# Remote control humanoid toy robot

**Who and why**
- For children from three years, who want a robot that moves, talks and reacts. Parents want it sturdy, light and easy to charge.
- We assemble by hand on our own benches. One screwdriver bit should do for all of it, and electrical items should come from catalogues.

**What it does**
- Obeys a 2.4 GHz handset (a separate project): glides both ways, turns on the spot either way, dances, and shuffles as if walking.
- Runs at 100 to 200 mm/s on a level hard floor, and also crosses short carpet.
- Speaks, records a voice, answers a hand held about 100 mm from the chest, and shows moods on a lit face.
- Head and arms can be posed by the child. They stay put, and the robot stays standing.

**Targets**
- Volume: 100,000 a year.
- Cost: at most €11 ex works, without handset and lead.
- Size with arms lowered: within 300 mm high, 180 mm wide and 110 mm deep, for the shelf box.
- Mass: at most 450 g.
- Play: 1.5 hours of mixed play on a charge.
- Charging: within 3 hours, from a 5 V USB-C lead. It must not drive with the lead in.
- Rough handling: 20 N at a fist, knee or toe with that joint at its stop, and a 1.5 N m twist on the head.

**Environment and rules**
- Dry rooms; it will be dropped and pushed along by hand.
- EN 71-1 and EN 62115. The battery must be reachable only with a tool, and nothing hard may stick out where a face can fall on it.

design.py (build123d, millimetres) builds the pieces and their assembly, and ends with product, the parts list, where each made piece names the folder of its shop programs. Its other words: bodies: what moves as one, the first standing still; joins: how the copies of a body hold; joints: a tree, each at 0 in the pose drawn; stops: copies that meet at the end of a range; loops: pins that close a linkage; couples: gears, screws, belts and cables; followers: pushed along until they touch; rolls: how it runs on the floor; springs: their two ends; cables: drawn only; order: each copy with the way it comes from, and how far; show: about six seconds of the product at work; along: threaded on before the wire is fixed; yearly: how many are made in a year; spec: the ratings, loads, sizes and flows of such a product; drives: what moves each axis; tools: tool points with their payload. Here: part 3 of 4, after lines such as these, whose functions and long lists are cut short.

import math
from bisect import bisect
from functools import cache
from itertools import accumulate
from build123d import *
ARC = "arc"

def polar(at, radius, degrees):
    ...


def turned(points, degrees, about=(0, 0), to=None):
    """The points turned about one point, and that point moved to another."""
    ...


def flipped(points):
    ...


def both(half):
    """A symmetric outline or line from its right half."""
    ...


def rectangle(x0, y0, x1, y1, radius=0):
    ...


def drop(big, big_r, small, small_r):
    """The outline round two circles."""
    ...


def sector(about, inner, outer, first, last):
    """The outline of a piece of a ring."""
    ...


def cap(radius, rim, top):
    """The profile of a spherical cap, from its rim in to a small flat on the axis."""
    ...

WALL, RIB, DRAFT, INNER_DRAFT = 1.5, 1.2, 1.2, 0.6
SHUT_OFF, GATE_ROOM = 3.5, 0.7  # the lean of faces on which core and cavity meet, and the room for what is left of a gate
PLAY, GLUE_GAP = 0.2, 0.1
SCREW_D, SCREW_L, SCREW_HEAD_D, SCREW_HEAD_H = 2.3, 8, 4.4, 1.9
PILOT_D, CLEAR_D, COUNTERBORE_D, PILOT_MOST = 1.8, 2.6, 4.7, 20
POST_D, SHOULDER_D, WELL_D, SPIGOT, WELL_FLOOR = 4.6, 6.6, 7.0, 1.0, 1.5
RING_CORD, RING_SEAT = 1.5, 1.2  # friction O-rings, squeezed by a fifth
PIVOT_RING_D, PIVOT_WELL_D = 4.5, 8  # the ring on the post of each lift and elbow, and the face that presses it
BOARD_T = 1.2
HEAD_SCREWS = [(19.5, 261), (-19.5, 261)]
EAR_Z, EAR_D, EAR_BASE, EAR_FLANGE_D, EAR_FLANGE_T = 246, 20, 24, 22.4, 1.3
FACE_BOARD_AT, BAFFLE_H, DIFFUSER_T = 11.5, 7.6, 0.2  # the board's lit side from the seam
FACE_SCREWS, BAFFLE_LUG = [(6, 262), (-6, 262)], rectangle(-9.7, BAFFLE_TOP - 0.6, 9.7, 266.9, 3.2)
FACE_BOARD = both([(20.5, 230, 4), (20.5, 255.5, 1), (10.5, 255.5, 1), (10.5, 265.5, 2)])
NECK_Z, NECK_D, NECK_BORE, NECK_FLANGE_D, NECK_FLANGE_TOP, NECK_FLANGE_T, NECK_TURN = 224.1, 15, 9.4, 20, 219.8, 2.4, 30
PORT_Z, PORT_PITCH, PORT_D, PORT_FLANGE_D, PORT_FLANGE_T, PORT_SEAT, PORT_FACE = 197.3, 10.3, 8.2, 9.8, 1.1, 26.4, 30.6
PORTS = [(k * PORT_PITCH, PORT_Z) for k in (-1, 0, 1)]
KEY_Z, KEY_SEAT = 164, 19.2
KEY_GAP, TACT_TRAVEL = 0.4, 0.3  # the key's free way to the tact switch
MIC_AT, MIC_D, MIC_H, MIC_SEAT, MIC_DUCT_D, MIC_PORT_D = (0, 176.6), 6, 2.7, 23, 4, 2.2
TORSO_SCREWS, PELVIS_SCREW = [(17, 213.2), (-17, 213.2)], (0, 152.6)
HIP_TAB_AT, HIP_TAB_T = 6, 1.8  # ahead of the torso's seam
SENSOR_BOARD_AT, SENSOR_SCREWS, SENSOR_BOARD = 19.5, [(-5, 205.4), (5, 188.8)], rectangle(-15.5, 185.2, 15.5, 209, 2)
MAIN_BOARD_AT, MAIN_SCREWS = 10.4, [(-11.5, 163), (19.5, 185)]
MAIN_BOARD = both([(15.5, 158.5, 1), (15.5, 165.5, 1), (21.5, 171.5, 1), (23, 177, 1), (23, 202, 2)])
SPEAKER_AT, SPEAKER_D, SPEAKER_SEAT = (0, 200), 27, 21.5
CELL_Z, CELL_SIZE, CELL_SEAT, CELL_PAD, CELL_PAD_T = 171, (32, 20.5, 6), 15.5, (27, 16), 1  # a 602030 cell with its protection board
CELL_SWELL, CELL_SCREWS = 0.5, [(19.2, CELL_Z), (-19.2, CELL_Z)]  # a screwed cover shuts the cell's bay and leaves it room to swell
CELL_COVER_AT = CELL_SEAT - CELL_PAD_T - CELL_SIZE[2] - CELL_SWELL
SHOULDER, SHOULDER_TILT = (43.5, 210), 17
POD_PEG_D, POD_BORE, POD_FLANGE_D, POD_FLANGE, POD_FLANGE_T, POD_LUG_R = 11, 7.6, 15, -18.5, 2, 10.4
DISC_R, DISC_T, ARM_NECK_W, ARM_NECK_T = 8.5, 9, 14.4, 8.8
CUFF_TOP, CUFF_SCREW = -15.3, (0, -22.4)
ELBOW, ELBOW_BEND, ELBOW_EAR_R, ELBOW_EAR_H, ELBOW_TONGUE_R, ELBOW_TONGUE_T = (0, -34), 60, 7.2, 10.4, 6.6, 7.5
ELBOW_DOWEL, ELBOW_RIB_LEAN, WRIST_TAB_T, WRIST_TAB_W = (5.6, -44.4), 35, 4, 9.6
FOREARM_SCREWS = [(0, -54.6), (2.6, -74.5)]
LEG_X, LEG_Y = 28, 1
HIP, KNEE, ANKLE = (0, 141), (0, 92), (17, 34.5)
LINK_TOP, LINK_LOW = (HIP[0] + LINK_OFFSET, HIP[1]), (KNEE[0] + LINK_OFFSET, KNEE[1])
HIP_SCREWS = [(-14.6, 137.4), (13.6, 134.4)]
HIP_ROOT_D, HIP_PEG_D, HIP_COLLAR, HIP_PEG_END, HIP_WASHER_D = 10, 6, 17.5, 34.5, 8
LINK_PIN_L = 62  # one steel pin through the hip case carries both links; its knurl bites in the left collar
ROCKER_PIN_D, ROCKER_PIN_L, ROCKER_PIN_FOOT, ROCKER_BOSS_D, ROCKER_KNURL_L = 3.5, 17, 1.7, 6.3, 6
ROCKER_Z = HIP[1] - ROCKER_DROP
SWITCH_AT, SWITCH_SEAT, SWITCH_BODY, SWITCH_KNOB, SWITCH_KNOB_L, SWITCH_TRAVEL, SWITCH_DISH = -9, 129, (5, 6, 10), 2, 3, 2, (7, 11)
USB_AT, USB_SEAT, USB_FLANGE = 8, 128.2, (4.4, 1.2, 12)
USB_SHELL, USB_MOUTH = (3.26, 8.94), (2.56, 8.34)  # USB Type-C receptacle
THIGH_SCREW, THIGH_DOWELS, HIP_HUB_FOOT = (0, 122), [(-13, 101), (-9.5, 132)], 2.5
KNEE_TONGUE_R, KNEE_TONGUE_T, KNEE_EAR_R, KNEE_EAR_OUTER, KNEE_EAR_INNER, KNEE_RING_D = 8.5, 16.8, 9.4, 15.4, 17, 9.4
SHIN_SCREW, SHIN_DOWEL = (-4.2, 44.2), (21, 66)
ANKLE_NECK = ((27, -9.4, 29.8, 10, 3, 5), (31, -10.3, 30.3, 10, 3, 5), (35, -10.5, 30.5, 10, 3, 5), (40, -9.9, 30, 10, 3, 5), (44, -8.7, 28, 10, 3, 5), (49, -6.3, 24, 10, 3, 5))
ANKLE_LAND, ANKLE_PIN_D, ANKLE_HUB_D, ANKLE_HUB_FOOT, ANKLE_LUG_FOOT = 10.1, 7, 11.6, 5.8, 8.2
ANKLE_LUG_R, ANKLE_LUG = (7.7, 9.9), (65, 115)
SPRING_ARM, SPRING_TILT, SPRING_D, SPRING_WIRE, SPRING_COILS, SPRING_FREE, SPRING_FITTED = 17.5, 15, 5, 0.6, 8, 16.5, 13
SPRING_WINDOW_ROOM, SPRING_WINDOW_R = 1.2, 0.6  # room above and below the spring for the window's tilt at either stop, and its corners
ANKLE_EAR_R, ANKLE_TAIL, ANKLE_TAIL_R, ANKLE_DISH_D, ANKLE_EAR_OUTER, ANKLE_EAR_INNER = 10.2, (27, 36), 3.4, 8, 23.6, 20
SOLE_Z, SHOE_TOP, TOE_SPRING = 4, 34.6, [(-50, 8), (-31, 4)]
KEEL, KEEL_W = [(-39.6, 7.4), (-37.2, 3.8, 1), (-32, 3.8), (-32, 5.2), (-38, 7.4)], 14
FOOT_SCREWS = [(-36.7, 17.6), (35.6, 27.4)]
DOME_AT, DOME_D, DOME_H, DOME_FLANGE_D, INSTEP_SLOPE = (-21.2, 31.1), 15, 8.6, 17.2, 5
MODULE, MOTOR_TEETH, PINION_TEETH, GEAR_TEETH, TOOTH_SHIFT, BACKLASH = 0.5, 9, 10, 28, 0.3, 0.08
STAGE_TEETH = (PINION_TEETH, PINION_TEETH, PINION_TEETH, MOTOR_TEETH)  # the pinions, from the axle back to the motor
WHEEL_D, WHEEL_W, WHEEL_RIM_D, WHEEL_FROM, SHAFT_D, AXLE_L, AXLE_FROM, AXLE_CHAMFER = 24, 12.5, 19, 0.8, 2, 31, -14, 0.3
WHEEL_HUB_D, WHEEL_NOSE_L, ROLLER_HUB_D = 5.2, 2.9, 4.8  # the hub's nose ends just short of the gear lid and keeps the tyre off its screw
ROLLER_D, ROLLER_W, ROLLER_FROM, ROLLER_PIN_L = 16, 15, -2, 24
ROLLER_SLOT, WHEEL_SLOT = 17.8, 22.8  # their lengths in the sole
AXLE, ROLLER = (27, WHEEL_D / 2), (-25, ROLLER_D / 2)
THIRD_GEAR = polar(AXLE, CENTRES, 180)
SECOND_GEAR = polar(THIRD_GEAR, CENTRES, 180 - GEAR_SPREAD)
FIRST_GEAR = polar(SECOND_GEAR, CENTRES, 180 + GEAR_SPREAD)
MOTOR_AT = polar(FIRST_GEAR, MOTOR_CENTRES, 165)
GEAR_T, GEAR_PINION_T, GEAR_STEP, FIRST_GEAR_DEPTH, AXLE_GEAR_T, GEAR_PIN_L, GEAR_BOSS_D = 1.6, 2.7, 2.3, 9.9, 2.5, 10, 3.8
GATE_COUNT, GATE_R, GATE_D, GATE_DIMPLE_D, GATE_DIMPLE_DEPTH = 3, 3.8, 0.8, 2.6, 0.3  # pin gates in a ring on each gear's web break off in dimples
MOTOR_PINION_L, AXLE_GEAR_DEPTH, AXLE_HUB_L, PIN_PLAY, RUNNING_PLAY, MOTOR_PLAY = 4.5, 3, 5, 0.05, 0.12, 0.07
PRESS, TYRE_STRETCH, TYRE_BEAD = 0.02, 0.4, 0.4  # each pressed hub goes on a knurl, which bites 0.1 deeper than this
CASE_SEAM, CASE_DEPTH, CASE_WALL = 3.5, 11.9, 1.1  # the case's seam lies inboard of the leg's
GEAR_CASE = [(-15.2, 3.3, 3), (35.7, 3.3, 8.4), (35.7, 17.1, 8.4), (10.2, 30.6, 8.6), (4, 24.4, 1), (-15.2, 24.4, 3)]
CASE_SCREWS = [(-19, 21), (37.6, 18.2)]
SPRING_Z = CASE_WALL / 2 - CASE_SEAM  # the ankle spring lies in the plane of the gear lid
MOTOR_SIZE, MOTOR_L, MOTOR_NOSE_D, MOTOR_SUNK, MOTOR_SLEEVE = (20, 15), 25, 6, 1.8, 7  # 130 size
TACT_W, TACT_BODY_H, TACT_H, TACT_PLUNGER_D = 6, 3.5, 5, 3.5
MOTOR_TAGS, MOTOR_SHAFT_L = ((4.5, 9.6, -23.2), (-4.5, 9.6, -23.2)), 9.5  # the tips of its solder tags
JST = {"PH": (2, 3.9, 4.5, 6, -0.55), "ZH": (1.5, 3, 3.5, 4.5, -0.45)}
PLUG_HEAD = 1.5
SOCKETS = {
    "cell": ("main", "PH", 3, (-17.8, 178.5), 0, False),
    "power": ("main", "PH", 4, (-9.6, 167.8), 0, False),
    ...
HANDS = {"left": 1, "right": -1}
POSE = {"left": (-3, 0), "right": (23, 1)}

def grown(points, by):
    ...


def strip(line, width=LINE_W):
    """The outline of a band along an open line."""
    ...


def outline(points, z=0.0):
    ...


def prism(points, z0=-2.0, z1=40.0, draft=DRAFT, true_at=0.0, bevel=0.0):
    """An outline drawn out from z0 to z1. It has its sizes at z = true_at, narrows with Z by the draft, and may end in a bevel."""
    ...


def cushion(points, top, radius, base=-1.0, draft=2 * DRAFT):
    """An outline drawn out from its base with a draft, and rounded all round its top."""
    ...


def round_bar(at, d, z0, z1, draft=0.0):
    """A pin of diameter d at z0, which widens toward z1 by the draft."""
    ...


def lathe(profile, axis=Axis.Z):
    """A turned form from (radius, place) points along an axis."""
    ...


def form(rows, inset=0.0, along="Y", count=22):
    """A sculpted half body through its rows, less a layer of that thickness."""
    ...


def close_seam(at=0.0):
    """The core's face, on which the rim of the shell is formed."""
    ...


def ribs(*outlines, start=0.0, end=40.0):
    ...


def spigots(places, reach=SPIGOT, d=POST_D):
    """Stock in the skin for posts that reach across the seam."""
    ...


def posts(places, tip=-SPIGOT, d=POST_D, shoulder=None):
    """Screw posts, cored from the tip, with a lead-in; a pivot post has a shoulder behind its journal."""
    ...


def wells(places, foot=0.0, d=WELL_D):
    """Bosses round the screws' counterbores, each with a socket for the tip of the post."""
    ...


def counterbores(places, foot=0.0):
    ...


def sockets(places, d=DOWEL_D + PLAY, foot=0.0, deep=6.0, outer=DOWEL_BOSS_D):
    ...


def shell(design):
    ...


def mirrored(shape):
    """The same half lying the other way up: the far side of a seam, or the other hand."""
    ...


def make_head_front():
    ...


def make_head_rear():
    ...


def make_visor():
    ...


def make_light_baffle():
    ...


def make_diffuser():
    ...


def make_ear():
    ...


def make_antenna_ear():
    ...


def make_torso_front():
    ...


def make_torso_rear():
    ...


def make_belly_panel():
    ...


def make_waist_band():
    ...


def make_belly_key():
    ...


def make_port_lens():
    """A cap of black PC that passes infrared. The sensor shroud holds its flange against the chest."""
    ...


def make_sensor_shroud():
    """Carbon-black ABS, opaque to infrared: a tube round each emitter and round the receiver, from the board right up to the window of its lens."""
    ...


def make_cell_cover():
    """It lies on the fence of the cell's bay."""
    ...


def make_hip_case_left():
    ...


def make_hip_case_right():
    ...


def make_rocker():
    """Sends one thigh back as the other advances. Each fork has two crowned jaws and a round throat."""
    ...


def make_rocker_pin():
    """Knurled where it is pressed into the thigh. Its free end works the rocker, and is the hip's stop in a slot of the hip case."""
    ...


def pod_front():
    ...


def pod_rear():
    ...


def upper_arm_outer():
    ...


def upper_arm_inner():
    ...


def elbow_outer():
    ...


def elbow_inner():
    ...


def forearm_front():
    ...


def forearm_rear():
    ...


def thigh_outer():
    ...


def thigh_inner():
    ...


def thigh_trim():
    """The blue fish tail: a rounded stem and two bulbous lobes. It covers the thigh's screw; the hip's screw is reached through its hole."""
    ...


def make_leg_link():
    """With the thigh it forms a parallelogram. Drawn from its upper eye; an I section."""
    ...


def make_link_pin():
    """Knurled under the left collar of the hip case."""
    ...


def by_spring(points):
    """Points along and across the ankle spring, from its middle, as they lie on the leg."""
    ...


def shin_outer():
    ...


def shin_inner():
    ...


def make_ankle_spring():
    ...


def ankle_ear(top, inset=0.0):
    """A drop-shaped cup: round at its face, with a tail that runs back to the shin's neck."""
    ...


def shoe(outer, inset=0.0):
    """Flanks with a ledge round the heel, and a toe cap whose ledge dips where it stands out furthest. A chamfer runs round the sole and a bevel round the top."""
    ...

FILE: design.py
def foot(outer):
    top, hub, pin, roller_end = ANKLE_EAR_OUTER if outer else ANKLE_EAR_INNER, ANKLE_LAND + PLAY, ANKLE_PIN_D / 2, ROLLER_FROM + ROLLER_W if outer else -ROLLER_FROM
    sole_slot = lambda x0, x1, depth: prism(rectangle(x0, 1, x1, 7.6), -2, depth, SHUT_OFF)
    with BuildPart() as skin:
        shoe(outer)
        add(prism(KEEL, -2, KEEL_W / 2, bevel=0.7))
        add([ankle_ear(top), round_bar(ANKLE, 2 * ANKLE_EAR_R - 0.3, ANKLE_HUB_FOOT - 1, hub + 0.4)])
        add(round_bar(ANKLE, ANKLE_DISH_D, top - 0.5, top + 0.1, 40), mode=Mode.SUBTRACT)
        (spigots if outer else counterbores)(FOOT_SCREWS)
    with BuildPart() as room:
        shoe(outer, WALL)
        add(ankle_ear(top, WALL))
        add(form(ANKLE_NECK, -0.7, count=8).split(Plane.XY.offset(ANKLE_LAND + 0.2), Keep.BOTTOM))
        add(prism(drop(ANKLE, ANKLE_EAR_R + 0.1, ANKLE_TAIL, ANKLE_TAIL_R + 0.1), -2, ANKLE_LAND + 0.3, SHUT_OFF, ANKLE_LAND))
        add(sole_slot(ROLLER[0] - ROLLER_SLOT / 2, ROLLER[0] + ROLLER_SLOT / 2, roller_end + 0.6))
        add(sole_slot(AXLE[0] - WHEEL_SLOT / 2, AXLE[0] + WHEEL_SLOT / 2, WHEEL_FROM + WHEEL_W + 0.6 if outer else 0.6))
        if not outer:
            add(sole_slot(GEAR_CASE[0][0] - 1.5, GEAR_CASE[1][0] - 0.7, CASE_SEAM + CASE_DEPTH + PLAY))
        close_seam()
        (posts if outer else wells)(FOOT_SCREWS)
        add(Pos(*ANKLE) * lathe([(2.2, ANKLE_HUB_FOOT), (pin - 0.4, ANKLE_HUB_FOOT), (pin - 0.05, ANKLE_HUB_FOOT + 0.5), (pin + 0.02, hub), (4.6, hub), (4.85, 30), (1.9, 30)]), mode=Mode.SUBTRACT)
        ribs(sector(ANKLE, *ANKLE_LUG_R, *ANKLE_LUG), start=ANKLE_LUG_FOOT)
        sockets([ROLLER], SHAFT_D + 0.1, roller_end + 0.25, (ROLLER_PIN_L - ROLLER_W) / 2, 4.4)
        ribs(rectangle(ROLLER[0] - 1.9, SOLE_Z + 1, ROLLER[0] + 1.9, ROLLER[1] - 1.1), start=roller_end + 0.5)
        if outer:
            ribs(*(strip([polar(at, reach, way) for reach in (1.4, 5)], 3) for at, way in zip(FOOT_SCREWS, (150, 10))), start=0.2)
            sockets([AXLE], SHAFT_D + 0.8, WHEEL_FROM + WHEEL_W + 0.8, 8, 5)  # takes the axle only when the robot is leant on
            ribs(rectangle(MOTOR_AT[0] - 0.6, MOTOR_AT[1] - 4.5, MOTOR_AT[0] + 0.6, MOTOR_AT[1] + 4.5), start=MOTOR_L + 2.2 - CASE_SEAM - MOTOR_SUNK)
        else:
            posts(CASE_SCREWS, CASE_SEAM + 0.1, shoulder=CASE_SEAM + RIB)
            ribs(strip([polar(CASE_SCREWS[1], reach, 30) for reach in (1.4, 6)], 3.6), start=CASE_SEAM + RIB + 0.3)
        ribs(turned(rectangle(-RIB / 2, -2, RIB / 2, 4), INSTEP_SLOPE, to=DOME_AT))
        add(lathe([(0, -0.05), (DOME_FLANGE_D / 2 + GATE_ROOM, -0.05), (DOME_FLANGE_D / 2 + GATE_ROOM, 1.12), (DOME_D / 2 + 0.1, 1.17), (DOME_D / 2 + 0.1, 7), (0, 7)], Axis((*DOME_AT, 0), polar((0, 0), 1, 90 + INSTEP_SLOPE))))
    return skin.part, room.part


def foot_outer():
    return foot(True)


def foot_inner():
    return foot(False)


def make_instep_dome():
    r = DOME_D / 2
    with BuildPart() as piece:
        with BuildSketch(Plane.XZ):
            add(Face(outline([(r - 1.3, 0), (DOME_FLANGE_D / 2, 0), (DOME_FLANGE_D / 2, 1), (r, 1), *cap(r - 0.05, 3.2, DOME_H), *cap(r - 1.35, 2.8, DOME_H - 1.3)[::-1]])))
        revolve(axis=Axis.Z)
    return piece.part


# ======== Foot drive
def gear_outline(teeth, shift):
    """Involute teeth at 20 degrees; one of them points along X."""
    pitch, pressure = MODULE * teeth / 2, math.radians(20)
    base, root, tip = pitch * math.cos(pressure), pitch - MODULE * (1.25 - shift), pitch + MODULE * (0.9 + shift)
    involute = lambda radius: math.tan(a := math.acos(min(base / radius, 1))) - a
    half = lambda radius: math.degrees((MODULE * (math.pi / 2 + 2 * shift * math.tan(pressure)) - BACKLASH / 2) / (2 * pitch) + involute(pitch) - involute(radius))
    start = max(base, root)
    flank = [(root, half(start))] * (root < base - 0.01) + [(start, half(start)), ((start + tip) / 2, half((start + tip) / 2), ARC), (tip, half(tip))]
    tooth = [(r, -a, *rest) for r, a, *rest in flank] + flank[::-1]
    return [(*polar((0, 0), r, a + 360 * k / teeth), *rest) for k in range(teeth) for r, a, *rest in tooth]


def toothed(teeth, z0, length):
    with BuildSketch(Plane.XY.offset(z0)) as profile:
        add(Face(outline(gear_outline(teeth, -TOOTH_SHIFT if teeth == GEAR_TEETH else TOOTH_SHIFT))))
    extrude(profile.sketch, amount=length)


def shaft_bore(d, z0, z1):
    add(lathe([(0, z0), (d / 2 + 0.15, z0), (d / 2, z0 + 0.3), (d / 2, z1), (0, z1)]), mode=Mode.SUBTRACT)


def gate_dimples(face, inward):
    """Each keeps what is left of its gate below the web's face."""
    floor = face + inward * GATE_DIMPLE_DEPTH
    ring = lathe([(GATE_D / 2, face), (GATE_D / 2, floor), (GATE_DIMPLE_D / 2 - GATE_DIMPLE_DEPTH, floor), (GATE_DIMPLE_D / 2, face)])
    with PolarLocations(GATE_R, GATE_COUNT):
        add(ring, mode=Mode.SUBTRACT)


def make_motor_pinion():
    """5.7 over the tips: it passes the hole that centres the motor's nose."""
    with BuildPart() as piece:
        toothed(MOTOR_TEETH, 0, MOTOR_PINION_L)
        shaft_bore(SHAFT_D - PRESS, 0, MOTOR_PINION_L)
    return piece.part


def make_cluster_gear():
    with BuildPart() as piece:
        toothed(GEAR_TEETH, 0, GEAR_T)
        toothed(PINION_TEETH, GEAR_T, GEAR_PINION_T)
        shaft_bore(SHAFT_D + RUNNING_PLAY, 0, GEAR_T + GEAR_PINION_T)
        gate_dimples(0, 1)
    return piece.part


def make_axle_gear():
    with BuildPart() as piece:
        toothed(GEAR_TEETH, 0, AXLE_GEAR_T)
        add(round_bar((0, 0), GEAR_BOSS_D, 0, -AXLE_HUB_L, -INNER_DRAFT))
        shaft_bore(SHAFT_D - PRESS, -AXLE_HUB_L, AXLE_GEAR_T)
        gate_dimples(AXLE_GEAR_T, -1)
    return piece.part


def make_drive_axle():
    """Knurled under the gear and under the wheel."""
    with BuildPart() as piece:
        Cylinder(SHAFT_D / 2, AXLE_L, align=(Align.CENTER, Align.CENTER, Align.MIN))
        chamfer(piece.edges().filter_by(GeomType.CIRCLE), AXLE_CHAMFER)
    return piece.part


def spoked_drum(d, width, hub_d, bore, chamfered, bead=0.0, nose=0.0):
    """Rim, middle web and hub, drafted both ways from the web. The hub may stand out on one side."""
    r, half = d / 2, width / 2
    hub = lambda end: [(bore / 2, end - 0.3), (bore / 2 + 0.2, end), (hub_d / 2, end), (hub_d / 2 + 0.1, WALL / 2, WALL / 2)]
    rim = [(r - WALL - 0.1, WALL / 2, WALL / 2), (r - WALL, half), (r - 0.08 - chamfered, half), (r - 0.08, half - chamfered)]
    rim += [(r, 2 * bead)] if bead else []
    with BuildSketch(Plane.XZ) as section:
        add(Face(outline([*hub(half), *rim, (r + bead, 0), *((x, -z, *rest) for x, z, *rest in (hub(half + nose) + rim)[::-1])])))
    revolve(section.sketch, Axis.Z)


def make_wheel():
    with BuildPart() as piece:
        spoked_drum(WHEEL_RIM_D, WHEEL_W, WHEEL_HUB_D, SHAFT_D - PRESS, 0.4, TYRE_BEAD, WHEEL_NOSE_L)
    return piece.part


def make_roller():
    with BuildPart() as piece:
        spoked_drum(ROLLER_D, ROLLER_W, ROLLER_HUB_D, SHAFT_D + 0.15, 0.6)
    return piece.part


def make_tyre():
    """Stretched over the wheel's rim, whose bead lies in its groove."""
    bore = (WHEEL_RIM_D - TYRE_STRETCH) / 2
    with BuildPart() as piece:
        with BuildSketch(Plane.XZ):
            add(Face(outline([(bore, 2 * TYRE_BEAD), (bore + TYRE_BEAD, 0), (bore, -2 * TYRE_BEAD), (bore, -WHEEL_W / 2), (WHEEL_D / 2, -WHEEL_W / 2, 0.8), (WHEEL_D / 2, WHEEL_W / 2, 0.8), (bore, WHEEL_W / 2)])))
        revolve(axis=Axis.Z)
    return piece.part


def cluster_gears():
    """Each cluster gear's place, and the depth of its wheel's back in the gear case."""
    return [(at, FIRST_GEAR_DEPTH - k * GEAR_STEP) for k, at in enumerate((FIRST_GEAR, SECOND_GEAR, THIRD_GEAR))]


def motor_outline(by=0.0):
    """The 130 can: a circle with two flats."""
    r, h = MOTOR_SIZE[0] / 2 + by, MOTOR_SIZE[1] / 2 + by
    x = math.sqrt(r * r - h * h)
    return [(x, -h), (r, 0, ARC), (x, h), (-x, h), (-r, 0, ARC), (-x, -h)]


def case_lugs(z1):
    add([prism(drop(at, 3.5, polar(at, 4.4, way), 3), -1, z1, 0) for at, way in zip(CASE_SCREWS, (-20, 200))])


def gear_case():
    with BuildPart() as skin:
        add(cushion(GEAR_CASE, CASE_DEPTH, 1.5 * CASE_WALL, -0.5, INNER_DRAFT))
        case_lugs(RIB)
        add(round_bar(FIRST_GEAR, GEAR_BOSS_D, CASE_DEPTH + CASE_WALL, CASE_DEPTH - 0.5, DRAFT))
        add([round_bar(at, POST_D + PLAY, -1, 2) for at in CASE_SCREWS], mode=Mode.SUBTRACT)
        add(round_bar(MOTOR_AT, 3, CASE_DEPTH - 2, CASE_DEPTH + 1), mode=Mode.SUBTRACT)
    with BuildPart() as room:
        add(cushion(grown(GEAR_CASE, -CASE_WALL), CASE_DEPTH - CASE_WALL, CASE_WALL / 2, -0.5, INNER_DRAFT))
        close_seam()
        add([round_bar(at, GEAR_BOSS_D - 0.1, back + 0.15, CASE_DEPTH, INNER_DRAFT) for at, back in [*cluster_gears(), (AXLE, AXLE_GEAR_DEPTH + AXLE_HUB_L)]], mode=Mode.SUBTRACT)
        add([round_bar(at, SHAFT_D + PIN_PLAY, back - 0.1, CASE_DEPTH - k + PIN_PLAY) for k, (at, back) in enumerate(cluster_gears())])
        add(round_bar(AXLE, SHAFT_D + RUNNING_PLAY, AXLE_GEAR_DEPTH, CASE_DEPTH - CASE_WALL - 0.05))
    return skin.part, room.part


def gear_lid():
    """The motor's flats key it in a sunk sleeve; a rib of the foot keeps it there. A tongue rises into the shin, with a window for the ankle spring."""
    pocket = lambda by: turned(motor_outline(by), 0, to=MOTOR_AT)
    floor, nose, end, r = -MOTOR_SUNK - CASE_WALL, (MOTOR_NOSE_D + RUNNING_PLAY) / 2, SPRING_FITTED / 2, SPRING_D / 2
    with BuildPart() as skin:
        add(prism(GEAR_CASE, -7, CASE_WALL, 0))
        add(prism(by_spring(both([(7.5, -36), (7.5, -9), (end + 2.4, -5, 3), (end + 2.4, r + 3.4, 2)])), -1, CASE_WALL, 0))
        add(prism(by_spring(rectangle(-end, -r - SPRING_WINDOW_ROOM, end, r + SPRING_WINDOW_ROOM, SPRING_WINDOW_R)), -2, 2, 0), mode=Mode.SUBTRACT)
        case_lugs(CASE_WALL - 0.05)
        add(prism(pocket(CASE_WALL), 0, MOTOR_SLEEVE, INNER_DRAFT, MOTOR_SLEEVE))
        add(prism(pocket(MOTOR_PLAY), -MOTOR_SUNK, MOTOR_SLEEVE + 1, -INNER_DRAFT, -MOTOR_SUNK), mode=Mode.SUBTRACT)
        add(Pos(*MOTOR_AT) * lathe([(0, floor - 1), (nose, floor - 1), (nose, -MOTOR_SUNK - 0.3), (nose + 0.4, -MOTOR_SUNK + 0.1), (0, -MOTOR_SUNK + 0.1)]), mode=Mode.SUBTRACT)
        add([round_bar(AXLE, SHAFT_D + RUNNING_PLAY, -1, 2), *(round_bar(at, CLEAR_D, -1, 2) for at in CASE_SCREWS)], mode=Mode.SUBTRACT)
    with BuildPart() as room:
        close_seam()
        add(prism(pocket(CASE_WALL), floor, 1, -INNER_DRAFT, floor), mode=Mode.SUBTRACT)
        add(round_bar(AXLE, GEAR_BOSS_D, AXLE_GEAR_T + 0.15 - AXLE_GEAR_DEPTH, 1), mode=Mode.SUBTRACT)
        add([round_bar(at, GEAR_BOSS_D, GEAR_T + GEAR_PINION_T + 0.15 - back, 1, INNER_DRAFT) for at, back in cluster_gears()], mode=Mode.SUBTRACT)
        add([round_bar(at, SHAFT_D + PIN_PLAY, -7, GEAR_PIN_L - CASE_DEPTH + k + (PIN_PLAY if k else 0.5)) for k, (at, back) in enumerate(cluster_gears())])  # the motor's face closes the first
    return skin.part, room.part


# ======== The halves that come as a left and a right
def make_left_pod_front():
    return shell(pod_front)


def make_right_pod_front():
    return mirrored(shell(pod_front))


def make_left_pod_rear():
    return mirrored(shell(pod_rear))


def make_right_pod_rear():
    return shell(pod_rear)


def make_left_upper_arm_outer():
    return shell(upper_arm_outer)


def make_right_upper_arm_outer():
    return mirrored(shell(upper_arm_outer))


def make_left_upper_arm_inner():
    return mirrored(shell(upper_arm_inner))


def make_right_upper_arm_inner():
    return shell(upper_arm_inner)


def make_left_elbow_outer():
    return shell(elbow_outer)


def make_right_elbow_outer():
    return mirrored(shell(elbow_outer))


def make_left_elbow_inner():
    return mirrored(shell(elbow_inner))


def make_right_elbow_inner():
    return shell(elbow_inner)


def make_left_forearm_front():
    return shell(forearm_front)


def make_right_forearm_front():
    return mirrored(shell(forearm_front))


def make_left_forearm_rear():
    return mirrored(shell(forearm_rear))


def make_right_forearm_rear():
    return shell(forearm_rear)


def make_left_thigh_outer():
    return shell(thigh_outer)


def make_right_thigh_outer():
    return mirrored(shell(thigh_outer))


def make_left_thigh_inner():
    return mirrored(shell(thigh_inner))


def make_right_thigh_inner():
    return shell(thigh_inner)


def make_left_thigh_trim():
    return shell(thigh_trim)


def make_right_thigh_trim():
    return mirrored(shell(thigh_trim))


def make_left_shin_outer():
    return shell(shin_outer)


def make_right_shin_outer():
    return mirrored(shell(shin_outer))


def make_left_shin_inner():
    return mirrored(shell(shin_inner))


def make_right_shin_inner():
    return shell(shin_inner)


def make_left_foot_outer():
    return shell(foot_outer)


def make_right_foot_outer():
    return mirrored(shell(foot_outer))


def make_left_foot_inner():
    return mirrored(shell(foot_inner))


def make_right_foot_inner():
    return shell(foot_inner)


def make_left_gear_case():
    return mirrored(shell(gear_case))


def make_right_gear_case():
    return shell(gear_case)


def make_left_gear_lid():
    return shell(gear_lid)


def make_right_gear_lid():
    return mirrored(shell(gear_lid))


# ======== Circuit boards, drawn bare
def bare_board(shape, holes):
    with BuildPart() as piece:
        with BuildSketch():
            add(Face(outline(shape)))
            with Locations(*holes):
                Circle(CLEAR_D / 2, mode=Mode.SUBTRACT)
        extrude(amount=BOARD_T)
    return piece.part


def make_main_board():
    """Its component side faces the rear."""
    return bare_board(MAIN_BOARD, flipped(MAIN_SCREWS))


def make_face_board():
    return bare_board(FACE_BOARD, FACE_SCREWS)


def make_sensor_board():
    return bare_board(SENSOR_BOARD, SENSOR_SCREWS)


# ======== Bought parts
STANDING = (Align.CENTER, Align.CENTER, Align.MIN)


def make_screw(length=SCREW_L, head_d=SCREW_HEAD_D):
    """Pan-head tapping screw with a cross recess; with a wide head it carries its own washer."""
    r, head = SCREW_D / 2, SCREW_HEAD_D / 2
    washer = [(head_d / 2, 0), (head_d / 2, 0.6), (head, 0.6)] if head_d > SCREW_HEAD_D else [(head, 0)]
    with BuildPart() as piece:
        add(lathe([(0, -length), (0.2, -length), (r, 1.8 - length), (r, 0), *washer, (head, 1.1), (1.45, SCREW_HEAD_H), (0, SCREW_HEAD_H)]))
        with Locations((0, 0, SCREW_HEAD_H)):
            Box(2.4, 0.5, 2, mode=Mode.SUBTRACT)
            Box(0.5, 2.4, 2, mode=Mode.SUBTRACT)
    return piece.part


def make_pin(length):
    with BuildPart() as piece:
        Cylinder(SHAFT_D / 2, length, align=STANDING)
        chamfer(piece.edges().filter_by(GeomType.CIRCLE), 0.2)
    return piece.part


def make_o_ring(bore):
    with BuildPart() as piece:
        Torus((bore + RING_CORD) / 2, RING_CORD / 2)
    return piece.part


def make_motor():
    """Can, nose bearing and end cap with two solder tags; the shaft points along Z from the front face."""
    with BuildPart() as piece:
        add(prism(motor_outline(), -MOTOR_L, 0, 0))
        add([round_bar((0, 0), MOTOR_NOSE_D, 0, 1.6), round_bar((0, 0), 10, -MOTOR_L, -MOTOR_L - 2)])
        with Locations(*((x, y - 1.2, z) for x, y, z in MOTOR_TAGS)):
            Box(0.4, 2.4, 1.8)
        add(round_bar((0, 0), SHAFT_D + 0.06, 2, -MOTOR_L), mode=Mode.SUBTRACT)
    return piece.part


def make_motor_shaft():
    # Its knurl under the pinion is not drawn
    with BuildPart() as piece:
        add(round_bar((0, 0), SHAFT_D, 0.1 - MOTOR_L, MOTOR_SHAFT_L))
    return piece.part


def make_capacitor():
    """Lies on a flat of the motor's can, its leads on the two tags."""
    x, y, z = MOTOR_TAGS[0]
    with BuildPart() as piece:
        with Locations((0, y - 1, z)):
            Box(3.8, 2, 2.6)
            fillet(piece.edges(), 0.6)
            Cylinder(0.25, 2 * x - 0.4, rotation=(0, 90, 0))
    return piece.part


def make_cell():
    with BuildPart() as piece:
        Box(*CELL_SIZE, align=STANDING)
        fillet(piece.edges().filter_by(Axis.X), 1.2)
    return piece.part


def make_cell_pad():
    with BuildPart() as piece:
        Box(*CELL_PAD, CELL_PAD_T, align=STANDING)
    return piece.part


def make_speaker():
    """The cone faces Z = 0; the magnet and two solder tags are behind."""
    r = SPEAKER_D / 2
    with BuildPart() as piece:
        add(lathe([(0, 0.5), (4, 1.3), (r - 1.5, 0.5), (r - 1.5, 0), (r, 0), (r, 2.6), (r - 2, 3), (7, 3.2), (7, 5), (0, 5)]))
        with Locations((2.5, -9.5, 3), (-2.5, -9.5, 3)):
            Box(2, 2, 0.7, align=STANDING)
    return piece.part


def make_microphone():
    with BuildPart() as piece:
        Cylinder(MIC_D / 2, MIC_H, align=STANDING)
        chamfer(piece.edges().filter_by(GeomType.CIRCLE), 0.2)
    return piece.part


def make_tact_switch():
    with BuildPart() as piece:
        Box(TACT_W, TACT_W, TACT_BODY_H, align=STANDING)
        add(round_bar((0, 0), TACT_PLUNGER_D + 0.1, TACT_BODY_H - 1 - TACT_TRAVEL, TACT_H), mode=Mode.SUBTRACT)
    return piece.part


def make_tact_plunger():
    with BuildPart() as piece:
        add(round_bar((0, 0), TACT_PLUNGER_D, TACT_BODY_H - 1, TACT_H))
    return piece.part


def make_power_switch():
    """Its knob looks down and slides along X; three pins stand on top."""
    w, h, length = SWITCH_BODY
    with BuildPart() as piece:
        Box(length, w, h, align=STANDING)
        with Locations((0, 0, h)), GridLocations(2.5, 0, 3, 1):
            Box(0.6, 0.3, 2, align=STANDING)
        Box(SWITCH_KNOB + SWITCH_TRAVEL, SWITCH_KNOB + 0.1, 1.6, align=STANDING, mode=Mode.SUBTRACT)
    return piece.part


def make_switch_knob():
    with BuildPart() as piece:
        with Locations((0, 0, -SWITCH_KNOB_L)):
            Box(SWITCH_KNOB, SWITCH_KNOB, SWITCH_KNOB_L + 1.55, align=STANDING)
    return piece.part


def make_charge_socket():
    """USB Type-C receptacle on a flange; its mouth looks down."""
    w, h, length = USB_FLANGE
    with BuildPart() as piece:
        Box(length, w, h, align=STANDING)
        with BuildSketch(Plane.XY.offset(-2)):
            RectangleRounded(*USB_SHELL[::-1], 1.2)
        extrude(amount=6.9)
        with BuildSketch(Plane.XY.offset(-2)):
            SlotOverall(*USB_MOUTH[::-1])
            Rectangle(6.7, 0.7, mode=Mode.SUBTRACT)
        extrude(amount=6.2, mode=Mode.SUBTRACT)
    return piece.part


def plug_body(family, ways, mode, tight=0.0):
    """The part of a plug that enters its socket, with the rib that keys it."""
    pitch, extra, width, height, offset = JST[family]
    with Locations((0, offset, 1.4)):
        Box(pitch * (ways - 1) + extra - 1.2 + tight, width - 1.2 + tight, height - 1.4, align=STANDING, mode=mode)
        with Locations((0, width / 2 - 0.4)):
            Box(1, 0.8, height - 1.4, align=STANDING, mode=mode)


@cache
def make_socket(family, ways):
    pitch, extra, width, height, offset = JST[family]
    with BuildPart() as piece:
        with Locations((0, offset)):
            Box(pitch * (ways - 1) + extra, width, height, align=STANDING)
        plug_body(family, ways, Mode.SUBTRACT)
    return piece.part


@cache
def make_plug(family, ways):
    pitch, extra, width, height, offset = JST[family]
    with BuildPart() as piece:
        plug_body(family, ways, Mode.ADD, PRESS)
        with Locations((0, offset, height)):
            Box(pitch * (ways - 1) + extra, width, PLUG_HEAD, align=STANDING)
    return piece.part


# ======== Where things lie
FRONT = Location(Plane.XZ)  # head and torso: Z is toward the front
BOARDS = {
    "main": FRONT * Pos(0, 0, MAIN_BOARD_AT) * Rot(0, 180, 0),
    "face": FRONT * Pos(0, 0, FACE_BOARD_AT - BOARD_T),
    "sensor": FRONT * Pos(0, 0, SENSOR_BOARD_AT - BOARD_T),
}
HIP_FRAME = Location(Plane((0, LEG_Y, 0), x_dir=(0, 1, 0), z_dir=(1, 0, 0)))


def leg_frame(side):
    return Pos(HANDS[side] * LEG_X, 0, 0) * HIP_FRAME


def pod_frame(side):
    hand, (c, s) = HANDS[side], polar((0, 0), 1, SHOULDER_TILT)
    return Location(Plane((hand * SHOULDER[0], 0, SHOULDER[1]), x_dir=(hand * c, 0, s), z_dir=(0, -hand, 0))) * Rot(-hand * POSE[side][0], 0, 0)


def forearm_frame(side):
    return pod_frame(side) * Rot(0, 0, POSE[side][1])


def arm_frame(side):
    return forearm_frame(side) * Rot(0, 90 * HANDS[side], 0)


def on(frame, at, z=0.0, facing=1, side="left", spin=0.0):
    """A place on a half's frame. z and facing count toward the front or outer half, on either side of the robot."""
    return frame * Pos(*at, HANDS[side] * z) * Rot(0, 0, spin) * Rot(0, 0 if HANDS[side] * facing > 0 else 180, 0)


def on_leg(side, at, z=0.0, facing=1, spin=0.0):
    return on(leg_frame(side), at, z, facing, side, spin)


def spring_place(side):
    """The front end of an ankle spring, with Z along it."""
    return leg_frame(side) * Pos(*by_spring([(-SPRING_FITTED / 2, 0)])[0], HANDS[side] * SPRING_Z) * Rot(0, 0, SPRING_TILT) * Rot(0, 90, 0)


def socket_place(name):
    board, _, _, at, turn, under = SOCKETS[name]
    return on(BOARDS[board], at, 0 if under else BOARD_T, -1 if under else 1, spin=turn)


def gear_spins():
    """The turn of each gear, from the motor on to the axle, at which a pinion's tooth stands in its wheel's gap."""
    spins, train = [0.0], [AXLE, THIRD_GEAR, SECOND_GEAR, FIRST_GEAR, MOTOR_AT]
    for wheel, pinion, teeth in zip(train, train[1:], STAGE_TEETH):
        line = math.degrees(math.atan2(pinion[1] - wheel[1], pinion[0] - wheel[0]))
        spins.append(line + 180 + 180 / teeth + (line - spins[-1]) * GEAR_TEETH / teeth)
    return spins[::-1]

def screw_places():
    """For each joint of two halves: the body that it belongs to, and its screws."""
    seat = SPIGOT + WELL_FLOOR
    closing = lambda frame, places, foot=0.0, side="left": [on(frame, at, -foot - seat, -1, side) for at in places]
    out = {
        "head": ("head", closing(FRONT, HEAD_SCREWS)),
        "torso": ("torso", closing(FRONT, TORSO_SCREWS) + closing(FRONT, [PELVIS_SCREW], HIP_TAB_T / 2 - HIP_TAB_AT)),
        "hip case": ("torso", closing(HIP_FRAME, HIP_SCREWS)),
        "main board": ("torso", [on(FRONT, at, MAIN_BOARD_AT - BOARD_T, -1) for at in MAIN_SCREWS]),
        "sensor board": ("torso", [on(FRONT, at, SENSOR_BOARD_AT - BOARD_T, -1) for at in SENSOR_SCREWS]),
        "cell cover": ("torso", [on(FRONT, at, WALL - CELL_COVER_AT) for at in CELL_SCREWS]),
        "face board": ("head", [on(FRONT, at, FACE_BOARD_AT - BOARD_T, -1) for at in FACE_SCREWS]),
    }
    for side in HANDS:
        leg, arm, fore = leg_frame(side), arm_frame(side), forearm_frame(side)
        out |= {
            f"{side} pod": (f"{side} pod", closing(pod_frame(side), [(0, 0)], DISC_T / 2 + RING_SEAT, side)),
            f"{side} upper arm": (f"{side} upper arm", closing(arm, [CUFF_SCREW], 0, side)),
            f"{side} elbow": (f"{side} forearm", closing(arm, [ELBOW], ELBOW_TONGUE_T / 2 + RING_SEAT, side)),
            f"{side} forearm": (f"{side} forearm", closing(fore, FOREARM_SCREWS[:1], WRIST_TAB_T / 2, side) + closing(fore, FOREARM_SCREWS[1:], 0, side)),
            f"{side} thigh": (f"{side} thigh", [on_leg(side, THIGH_SCREW, seat)]),
            f"{side} shin": (f"{side} shin", closing(leg, [KNEE], KNEE_TONGUE_T / 2 + PLAY, side) + closing(leg, [SHIN_SCREW], 0, side)),
            f"{side} foot": (f"{side} foot", closing(leg, FOOT_SCREWS, 0, side)),
            f"{side} gear case": (f"{side} foot", [on_leg(side, at, CASE_WALL - 0.05 - CASE_SEAM) for at in CASE_SCREWS]),
        }
    return out


SCREWS = screw_places()
MOTOR_SPIN, *CLUSTER_SPINS, _ = gear_spins()
CONNECTORS = sorted({(family, ways) for _, family, ways, *_ in SOCKETS.values()})

if __name__ == "__main__":
    screw, hip_screw, lens, link, dome = make_screw(), make_screw(head_d=HIP_WASHER_D), make_port_lens(), make_leg_link(), make_instep_dome()
    motor, shaft, capacitor, pinion, cluster, axle_gear = make_motor(), make_motor_shaft(), make_capacitor(), make_motor_pinion(), make_cluster_gear(), make_axle_gear()
    gear_pin, roller_pin, axle, wheel, tyre, roller = make_pin(GEAR_PIN_L), make_pin(ROLLER_PIN_L), make_drive_axle(), make_wheel(), make_tyre(), make_roller()
    shoulder_ring, pivot_ring, ankle_spring, rocker_pin = make_o_ring(POD_PEG_D), make_o_ring(PIVOT_RING_D), make_ankle_spring(), make_rocker_pin()
    motor_face, wheel_middle, roller_middle = -CASE_SEAM - MOTOR_SUNK, WHEEL_FROM + WHEEL_W / 2, ROLLER_FROM + ROLLER_W / 2
    fitted = lambda make, *kind: [socket_place(name) * make(*kind) for name, (_, family, ways, *_) in SOCKETS.items() if (family, ways) == kind]
    assembly = Compound(children=[
        FRONT * make_torso_front(),  # Torso front-1
        FRONT * make_torso_rear(),  # Torso rear-1
        FRONT * make_belly_panel(),  # Belly panel-1
        FRONT * make_waist_band(),  # Waist band-1
        FRONT * make_belly_key(),  # Belly key-1
        *[on(FRONT, at, PORT_SEAT - PORT_FLANGE_T) * lens for at in PORTS],  # Port lens
        on(FRONT, PORTS[1], PORT_SEAT - PORT_FLANGE_T) * make_sensor_shroud(),  # Sensor shroud-1
        on(FRONT, (0, CELL_Z), -CELL_COVER_AT) * make_cell_cover(),  # Cell cover-1
        FRONT * make_head_front(),  # Head front-1
        FRONT * make_head_rear(),  # Head rear-1
        FRONT * make_visor(),  # Visor-1
        FRONT * Pos(0, 0, FACE_BOARD_AT) * make_light_baffle(),  # Light baffle-1
        FRONT * Pos(0, 0, FACE_BOARD_AT + BAFFLE_H) * make_diffuser(),  # Diffuser-1
        FRONT * Pos(0, EAR_Z) * Rot(0, 90, 0) * make_ear(),  # Ear-1
        FRONT * Pos(0, EAR_Z) * Rot(0, -90, 0) * make_antenna_ear(),  # Antenna ear-1
        HIP_FRAME * make_hip_case_left(),  # Hip case left-1
        HIP_FRAME * make_hip_case_right(),  # Hip case right-1
        Pos(0, LEG_Y, ROCKER_Z) * make_rocker(),  # Rocker-1
        *[on_leg(side, (HIP[0], ROCKER_Z), -ROCKER_PIN_FOOT, -1) * rocker_pin for side in HANDS],  # Rocker pin
        HIP_FRAME * Pos(*LINK_TOP, -LINK_PIN_L / 2) * make_link_pin(),  # Link pin-1
        pod_frame("left") * make_left_pod_front(),  # Left pod front-1
        pod_frame("left") * make_left_pod_rear(),  # Left pod rear-1
        arm_frame("left") * make_left_upper_arm_outer(),  # Left upper arm outer-1
        arm_frame("left") * make_left_upper_arm_inner(),  # Left upper arm inner-1
        arm_frame("left") * make_left_elbow_outer(),  # Left elbow outer-1
        arm_frame("left") * make_left_elbow_inner(),  # Left elbow inner-1
        forearm_frame("left") * make_left_forearm_front(),  # Left forearm front-1
        forearm_frame("left") * make_left_forearm_rear(),  # Left forearm rear-1
        leg_frame("left") * make_left_thigh_outer(),  # Left thigh outer-1
        leg_frame("left") * make_left_thigh_inner(),  # Left thigh inner-1
        leg_frame("left") * make_left_thigh_trim(),  # Left thigh trim-1
        leg_frame("left") * make_left_shin_outer(),  # Left shin outer-1
        leg_frame("left") * make_left_shin_inner(),  # Left shin inner-1
        leg_frame("left") * make_left_foot_outer(),  # Left foot outer-1
        leg_frame("left") * make_left_foot_inner(),  # Left foot inner-1
        leg_frame("left") * Pos(0, 0, -CASE_SEAM) * make_left_gear_case(),  # Left gear case-1
        leg_frame("left") * Pos(0, 0, -CASE_SEAM) * make_left_gear_lid(),  # Left gear lid-1
        pod_frame("right") * make_right_pod_front(),  # Right pod front-1
        pod_frame("right") * make_right_pod_rear(),  # Right pod rear-1
        arm_frame("right") * make_right_upper_arm_outer(),  # Right upper arm outer-1
        arm_frame("right") * make_right_upper_arm_inner(),  # Right upper arm inner-1
        arm_frame("right") * make_right_elbow_outer(),  # Right elbow outer-1
        arm_frame("right") * make_right_elbow_inner(),  # Right elbow inner-1
        forearm_frame("right") * make_right_forearm_front(),  # Right forearm front-1
        forearm_frame("right") * make_right_forearm_rear(),  # Right forearm rear-1
        leg_frame("right") * make_right_thigh_outer(),  # Right thigh outer-1
        leg_frame("right") * make_right_thigh_inner(),  # Right thigh inner-1
        leg_frame("right") * make_right_thigh_trim(),  # Right thigh trim-1
        leg_frame("right") * make_right_shin_outer(),  # Right shin outer-1
        leg_frame("right") * make_right_shin_inner(),  # Right shin inner-1
        leg_frame("right") * make_right_foot_outer(),  # Right foot outer-1
        leg_frame("right") * make_right_foot_inner(),  # Right foot inner-1
        leg_frame("right") * Pos(0, 0, CASE_SEAM) * make_right_gear_case(),  # Right gear case-1
        leg_frame("right") * Pos(0, 0, CASE_SEAM) * make_right_gear_lid(),  # Right gear lid-1
        *[leg_frame(side) * Pos(*LINK_TOP) * link for side in HANDS],  # Leg link
        *[Pos(hand * LEG_X, LEG_Y + DOME_AT[0], DOME_AT[1]) * Rot(INSTEP_SLOPE, 0, 0) * dome for hand in HANDS.values()],  # Instep dome
        *[on_leg(side, MOTOR_AT, motor_face, -1) * motor for side in HANDS],  # Motor
        *[on_leg(side, MOTOR_AT, motor_face, -1) * shaft for side in HANDS],  # Motor shaft
        *[on_leg(side, MOTOR_AT, motor_face, -1) * capacitor for side in HANDS],  # Motor capacitor
        *[on_leg(side, MOTOR_AT, -CASE_SEAM - FIRST_GEAR_DEPTH - 0.4 + MOTOR_PINION_L, -1, MOTOR_SPIN + (180 if hand > 0 else 0)) * pinion for side, hand in HANDS.items()],  # Motor pinion
        *[on_leg(side, at, -CASE_SEAM - back, 1, spin) * cluster for side in HANDS for (at, back), spin in zip(cluster_gears(), CLUSTER_SPINS)],  # Cluster gear
        *[on_leg(side, at, k - CASE_SEAM - CASE_DEPTH) * gear_pin for side in HANDS for k, (at, _) in enumerate(cluster_gears())],  # Gear pin
        *[on_leg(side, AXLE, -CASE_SEAM - AXLE_GEAR_DEPTH) * axle_gear for side in HANDS],  # Axle gear
        *[on_leg(side, AXLE, AXLE_FROM) * axle for side in HANDS],  # Drive axle
        *[on_leg(side, AXLE, wheel_middle) * wheel for side in HANDS],  # Wheel
        *[on_leg(side, AXLE, wheel_middle) * tyre for side in HANDS],  # Tyre
        *[on_leg(side, ROLLER, roller_middle) * roller for side in HANDS],  # Roller
        *[on_leg(side, ROLLER, roller_middle - ROLLER_PIN_L / 2) * roller_pin for side in HANDS],  # Roller pin
        Pos(0, 0, NECK_FLANGE_TOP + 1.2) * make_o_ring(NECK_D),  # Neck ring-1
        *[pod_frame(side) * Pos(POD_FLANGE + 1.2, 0) * Rot(0, 90, 0) * shoulder_ring for side in HANDS],  # Shoulder ring
        *[spring_place(side) * ankle_spring for side in HANDS],  # Ankle spring
        *[on(pod_frame(side), (0, 0), -(DISC_T + RING_SEAT) / 2, 1, side) * pivot_ring for side in HANDS],  # Lift ring
        *[on(arm_frame(side), ELBOW, -(ELBOW_TONGUE_T + RING_SEAT) / 2, 1, side) * pivot_ring for side in HANDS],  # Elbow ring
        BOARDS["main"] * make_main_board(),  # Main board-1
        BOARDS["face"] * make_face_board(),  # Face board-1
        BOARDS["sensor"] * make_sensor_board(),  # Sensor board-1
        on(FRONT, (0, KEY_Z), MAIN_BOARD_AT) * make_tact_switch(),  # Tact switch-1
        on(FRONT, (0, KEY_Z), MAIN_BOARD_AT) * make_tact_plunger(),  # Tact plunger-1
        on(FRONT, MIC_AT, MIC_SEAT, -1) * make_microphone(),  # Microphone-1
        on(FRONT, SPEAKER_AT, -SPEAKER_SEAT) * make_speaker(),  # Speaker-1
        on(FRONT, (0, CELL_Z), -CELL_SEAT) * make_cell_pad(),  # Cell pad-1
        on(FRONT, (0, CELL_Z), CELL_PAD_T - CELL_SEAT) * make_cell(),  # Cell-1
        Pos(0, LEG_Y + SWITCH_AT, SWITCH_SEAT) * make_power_switch(),  # Power switch-1
        Pos(SWITCH_TRAVEL / 2, LEG_Y + SWITCH_AT, SWITCH_SEAT) * make_switch_knob(),  # Switch knob-1
        Pos(0, LEG_Y + USB_AT, USB_SEAT) * make_charge_socket(),  # Charge socket-1
        *fitted(make_socket, "PH", 3),  # PH3 socket
        *fitted(make_plug, "PH", 3),  # PH3 plug
        *fitted(make_socket, "PH", 4),  # PH4 socket
        *fitted(make_plug, "PH", 4),  # PH4 plug
        *fitted(make_socket, "ZH", 2),  # ZH2 socket
        *fitted(make_plug, "ZH", 2),  # ZH2 plug
        *fitted(make_socket, "ZH", 4),  # ZH4 socket
        *fitted(make_plug, "ZH", 4),  # ZH4 plug
        *fitted(make_socket, "ZH", 6),  # ZH6 socket
        *fitted(make_plug, "ZH", 6),  # ZH6 plug
        *[place * screw for _, places in SCREWS.values() for place in places],  # Screw
        *[on_leg(side, HIP, HIP_PEG_END - LEG_X) * hip_screw for side in HANDS],  # Hip screw
    ])


# ======== The product
WHITE, BLUE, BLACK, IVORY = "#f5f2ed plastic", "#1e7fd8 plastic", "#17171a plastic", "#ebe6d6 plastic"
RATIO = math.prod(GEAR_TEETH / teeth for teeth in STAGE_TEETH)
MOTOR_STALL, MOTOR_AMPS, MOTOR_RPM, GEAR_EFFICIENCY = 0.0023, 0.9, 8600, 0.65  # N m and A at stall, and free speed, of a low-current 130 motor at 3.7 V
RATED_AMPS, LIMIT_AMPS, SPEED_SHARE = 0.16, 0.45, 0.95  # each bridge chops at its limit; bridge, shunt and leads have 1.6 ohms
LIMB_HALVES = {
    "pod": ["pod front", "pod rear"],
    "upper arm": ["upper arm outer", "upper arm inner"],
    "forearm": ["elbow outer", "elbow inner", "forearm front", "forearm rear"],
    "thigh": ["thigh outer", "thigh inner", "thigh trim"],
    "shin": ["shin outer", "shin inner"],
    "foot": ["foot outer", "foot inner", "gear case", "gear lid"],
}


def made(name, finish, material="ABS"):
    return {name: {"folder": name.lower().replace(" ", "_"), "material": material, "finish": finish}}


def bought(name, what, finish, grams, material=None):
    return {name: {"bought": what, "finish": finish, "grams": grams, **({"material": material} if material else {})}}


def point(frame, x=0.0, y=0.0, z=0.0):
    return [round(value, 3) for value in (frame * Pos(x, y, z)).position]


def way(frame, x=0.0, y=0.0, z=0.0):
    return [round(value, 5) for value in (frame * Pos(x, y, z)).position - frame.position]


def screws(*joints):
    names = [joint for joint, (_, places) in SCREWS.items() for _ in places]
    return [f"Screw-{k + 1}" for k, joint in enumerate(names) if joint in joints]


def screws_of(body):
    return screws(*(joint for joint, (owner, _) in SCREWS.items() if owner == body))


def connector(name, part):
    family, ways = SOCKETS[name][1:3]
    same = [other for other, spec in SOCKETS.items() if spec[1:3] == (family, ways)]
    return f"{family}{ways} {part}-{same.index(name) + 1}"


def put(copies, direction=None, travel=30):
    return {"put": [copies] if isinstance(copies, str) else copies, **({"from": direction, "travel": travel} if direction else {})}


def board_steps(board):
    """A board with the sockets that are soldered to it."""
    steps = [put(f"{board.capitalize()} board-1")]
    return steps + [put(connector(name, "socket"), way(socket_place(name), z=1), 10) for name, spec in SOCKETS.items() if spec[0] == board]


def plug_in(name, travel=5):
    return put(connector(name, "plug"), way(socket_place(name), z=1), travel)


def lead(colour, *stations, d=0.9):
    """A wire through (body, point) stations; a third item fixes its direction there."""
    through = []
    for k, (body, at, *direction) in enumerate(stations):
        before, after = stations[max(k - 1, 0)][1], stations[min(k + 1, len(stations) - 1)][1]
        through.append([body, list(at), direction[0] if direction else [round(value, 3) for value in (Vector(after) - Vector(before)).normalized()]])
    return {"d": d, "finish": f"{colour} plastic", "through": through}


def ribbon(ways):
    """The cores of a flat lead: way, colour, and distance from its middle."""
    return [(pin, colour, 0.9 * ((ways + 1) / 2 - pin)) for pin, colour in enumerate(("red", "orange", "yellow", "green", "blue", "grey")[:ways], 1)]


def stowed(at, radius, first, last, y0, y1):
    """Points on a loose coil of lead that lies across the chest, from one depth to another."""
    steps = round(abs(last - first) / 45)
    turns = [polar(at, radius, first + (last - first) * k / steps) for k in range(steps + 1)]
    return [[round(x, 2), round(y0 + (y1 - y0) * k / steps, 2), round(z, 2)] for k, (x, z) in enumerate(turns)]


def plug_end(name, pin, body="torso", arriving=True):
    """Where a wire enters one of a plug's ways."""
    family, ways = SOCKETS[name][1:3]
    pitch, _, _, height, offset = JST[family]
    x = pitch * (pin - (ways + 1) / 2)
    return (body, point(socket_place(name), x, offset, height + PLUG_HEAD), way(socket_place(name), z=-1 if arriving else 1))


pieces = {}
for name in ("Torso front", "Torso rear", "Head front", "Head rear", "Hip case left", "Hip case right"):
    pieces |= made(name, WHITE)
for name in ("Belly panel", "Waist band", "Belly key", "Light baffle", "Sensor shroud", "Cell cover"):
    pieces |= made(name, BLACK)
for name in ("Motor pinion", "Cluster gear", "Axle gear", "Rocker"):
    pieces |= made(name, IVORY, "acetal (POM)")
for name in ("Main board", "Face board", "Sensor board"):
    pieces |= made(name, "green plastic", "FR4")
for side in HANDS:
    for half in sum(LIMB_HALVES.values(), []):
        look = (IVORY, "acetal (POM)") if half.startswith("gear") else (BLUE,) if half.startswith("pod") or half.endswith("trim") else (WHITE,)
        pieces |= made(f"{side.capitalize()} {half}", *look)
for family, ways in CONNECTORS:
    for part in ("socket", "plug"):
        pieces |= bought(f"{family}{ways} {part}", f"JST {family} {ways}-way keyed {part}, {2 if family == 'PH' else 1} A", IVORY, round(0.06 * ways, 2), "PA6")
MOTOR_NAME, SWITCH_NAME, TACT_NAME = "130 brushed DC motor 3.7 V, 0.9 A stall, knurled shaft", "subminiature slide switch SPDT 10 x 5, 28 V 3 A", "tact switch 6 x 6 x 5, 1.6 N, with its return dome"
pieces |= (
    made("Visor", "#060607 plastic", "PC") | made("Port lens", "#060607 plastic", "PC") | made("Diffuser", "white plastic", "PET") | made("Instep dome", BLUE)
    | made("Ear", WHITE, "TPE") | made("Antenna ear", WHITE, "TPE") | made("Leg link", BLACK, "acetal (POM)") | made("Link pin", "zinc steel", "cold-heading steel C10C")
    | made("Rocker pin", "zinc steel", "cold-heading steel C10C") | made("Ankle spring", "steel", "spring steel")
    | made("Tyre", "black rubber", "TPE") | made("Wheel", BLACK, "acetal (POM)") | made("Roller", BLACK, "acetal (POM)") | made("Drive axle", "zinc steel", "cold-heading steel C10C")
    | bought("Motor", MOTOR_NAME, "zinc steel", 17) | bought("Motor shaft", MOTOR_NAME, "steel", 0.85) | bought("Motor capacitor", "ceramic capacitor 100 nF 50 V", "#d08a30 plastic", 0.1)
    | bought("Cell", "lithium polymer cell 602030, 3.7 V 300 mAh 10C, with protection circuit and a 10k thermistor on a third lead", "#2a56b8 plastic", 7.5) | bought("Cell pad", "double-sided foam tape 27 x 16 x 1", "grey foam", 0.1, "foam")
    | bought("Speaker", "speaker 27 mm, 8 ohm 0.5 W", "zinc steel", 5) | bought("Microphone", "electret microphone 6 x 2.7", "aluminium", 0.3)
    | bought("Power switch", SWITCH_NAME, "zinc steel", 0.4) | bought("Switch knob", SWITCH_NAME, BLACK, 0.05) | bought("Charge socket", "USB-C charge socket 5 V, flanged, with 5k1 resistors on CC", "stainless steel", 0.8)
    | bought("Tact switch", TACT_NAME, BLACK, 0.25) | bought("Tact plunger", TACT_NAME, BLACK, 0.05)
    | {
        "Screw": {"bought": f"TAPPING {SCREW_D}x{SCREW_L}"},
        "Hip screw": {"bought": f"washer-head tapping screw {SCREW_D} x {SCREW_L}", "finish": "blackened steel", "grams": 0.6, "threads": [{"male": True, "d": SCREW_D, "pitch": -1.0, "from": [0, 0, 0], "to": [0, 0, -SCREW_L]}]},
        "Gear pin": {"bought": f"ISO2338 {SHAFT_D}x{GEAR_PIN_L}"},
        "Roller pin": {"bought": f"ISO2338 {SHAFT_D}x{ROLLER_PIN_L}"},
        "Lift ring": {"bought": f"ORING {PIVOT_RING_D}x{RING_CORD}"},
        "Elbow ring": {"bought": f"ORING {PIVOT_RING_D}x{RING_CORD}"},
        "Neck ring": {"bought": f"ORING {NECK_D}x{RING_CORD}"},
        "Shoulder ring": {"bought": f"ORING {POD_PEG_D}x{RING_CORD}"},
    }
)

FORWARD, BACKWARD, UP, DOWN, ACROSS = [0, -1, 0], [0, 1, 0], [0, 0, 1], [0, 0, -1], [1, 0, 0]
bodies = {
    "torso": ["Torso front-1", "Torso rear-1"],
    "head": ["Head front-1", "Head rear-1", "Visor-1", "Light baffle-1", "Diffuser-1", "Ear-1", "Antenna ear-1", "Face board-1", "Neck ring-1", connector("face board", "socket"), connector("face board", "plug"), *screws_of("head")],
    "rocker": ["Rocker-1"],
    "key": ["Belly key-1"],
    "plunger": ["Tact plunger-1"],
    "knob": ["Switch knob-1"],
}
joins = [
    ["Belly panel-1", "Torso front-1", "glue"], ["Waist band-1", "Torso rear-1", "glue"], ["Diffuser-1", "Light baffle-1", "glue"],
    ["Microphone-1", "Torso front-1", "glue"], ["Speaker-1", "Torso rear-1", "glue"], ["Cell pad-1", "Torso rear-1", "glue"], ["Cell-1", "Cell pad-1", "glue"],
    ["Tact switch-1", "Main board-1", "solder"], ["Link pin-1", "Hip case left-1", "press"],
    *([connector(name, "socket"), f"{spec[0].capitalize()} board-1", "solder"] for name, spec in SOCKETS.items()),
    *([connector(name, "plug"), connector(name, "socket"), "press"] for name in SOCKETS),
]
# Friction: the greased rings of neck and shoulders hold about 0.09 and 0.05 N m, the dry ring of a lift or elbow 0.09. An arm held out asks 0.008 N m.
# Each ankle's spring holds it at the middle with 0.12 N m, and with 0.22 at a stop. The standing robot can ask 0.07 of each before its wheels lift.
joints = [
    {"name": "neck", "type": "hinge", "on": "torso", "moves": "head", "at": [0, 0, NECK_Z], "axis": UP, "range": [-NECK_TURN, NECK_TURN], "holds_by": ["Neck ring-1", "Torso front-1"]},
    {"name": "rocker", "type": "hinge", "on": "torso", "moves": "rocker", "at": [0, LEG_Y, ROCKER_Z], "axis": UP},
    {"name": "key", "type": "slide", "on": "torso", "moves": "key", "at": point(FRONT, 0, KEY_Z, KEY_SEAT), "axis": BACKWARD, "range": [0, KEY_GAP + TACT_TRAVEL], "holds_by": "hand"},
    {"name": "plunger", "type": "slide", "on": "torso", "moves": "plunger", "at": point(FRONT, 0, KEY_Z, MAIN_BOARD_AT + TACT_BODY_H), "axis": BACKWARD, "range": [0, TACT_TRAVEL]},
    {"name": "power", "type": "slide", "on": "torso", "moves": "knob", "at": [0, LEG_Y + SWITCH_AT, SWITCH_SEAT], "axis": [-1, 0, 0], "range": [0, SWITCH_TRAVEL], "holds_by": ["Switch knob-1", "Power switch-1"]},
]
stops = [
    *({"joint": "neck", "at": end, "between": ["Head rear-1", "Torso front-1"]} for end in (-NECK_TURN, NECK_TURN)),
    {"joint": "key", "at": 0, "between": ["Belly key-1", "Torso front-1"]}, {"joint": "plunger", "at": TACT_TRAVEL, "between": ["Tact plunger-1", "Tact switch-1"]},
    *({"joint": "power", "at": end, "between": ["Switch knob-1", "Power switch-1"]} for end in (0, SWITCH_TRAVEL)),
]
loops, couples, springs, drives, tools, limb_groups, motor_leads = [], [], [], [], [], [], []
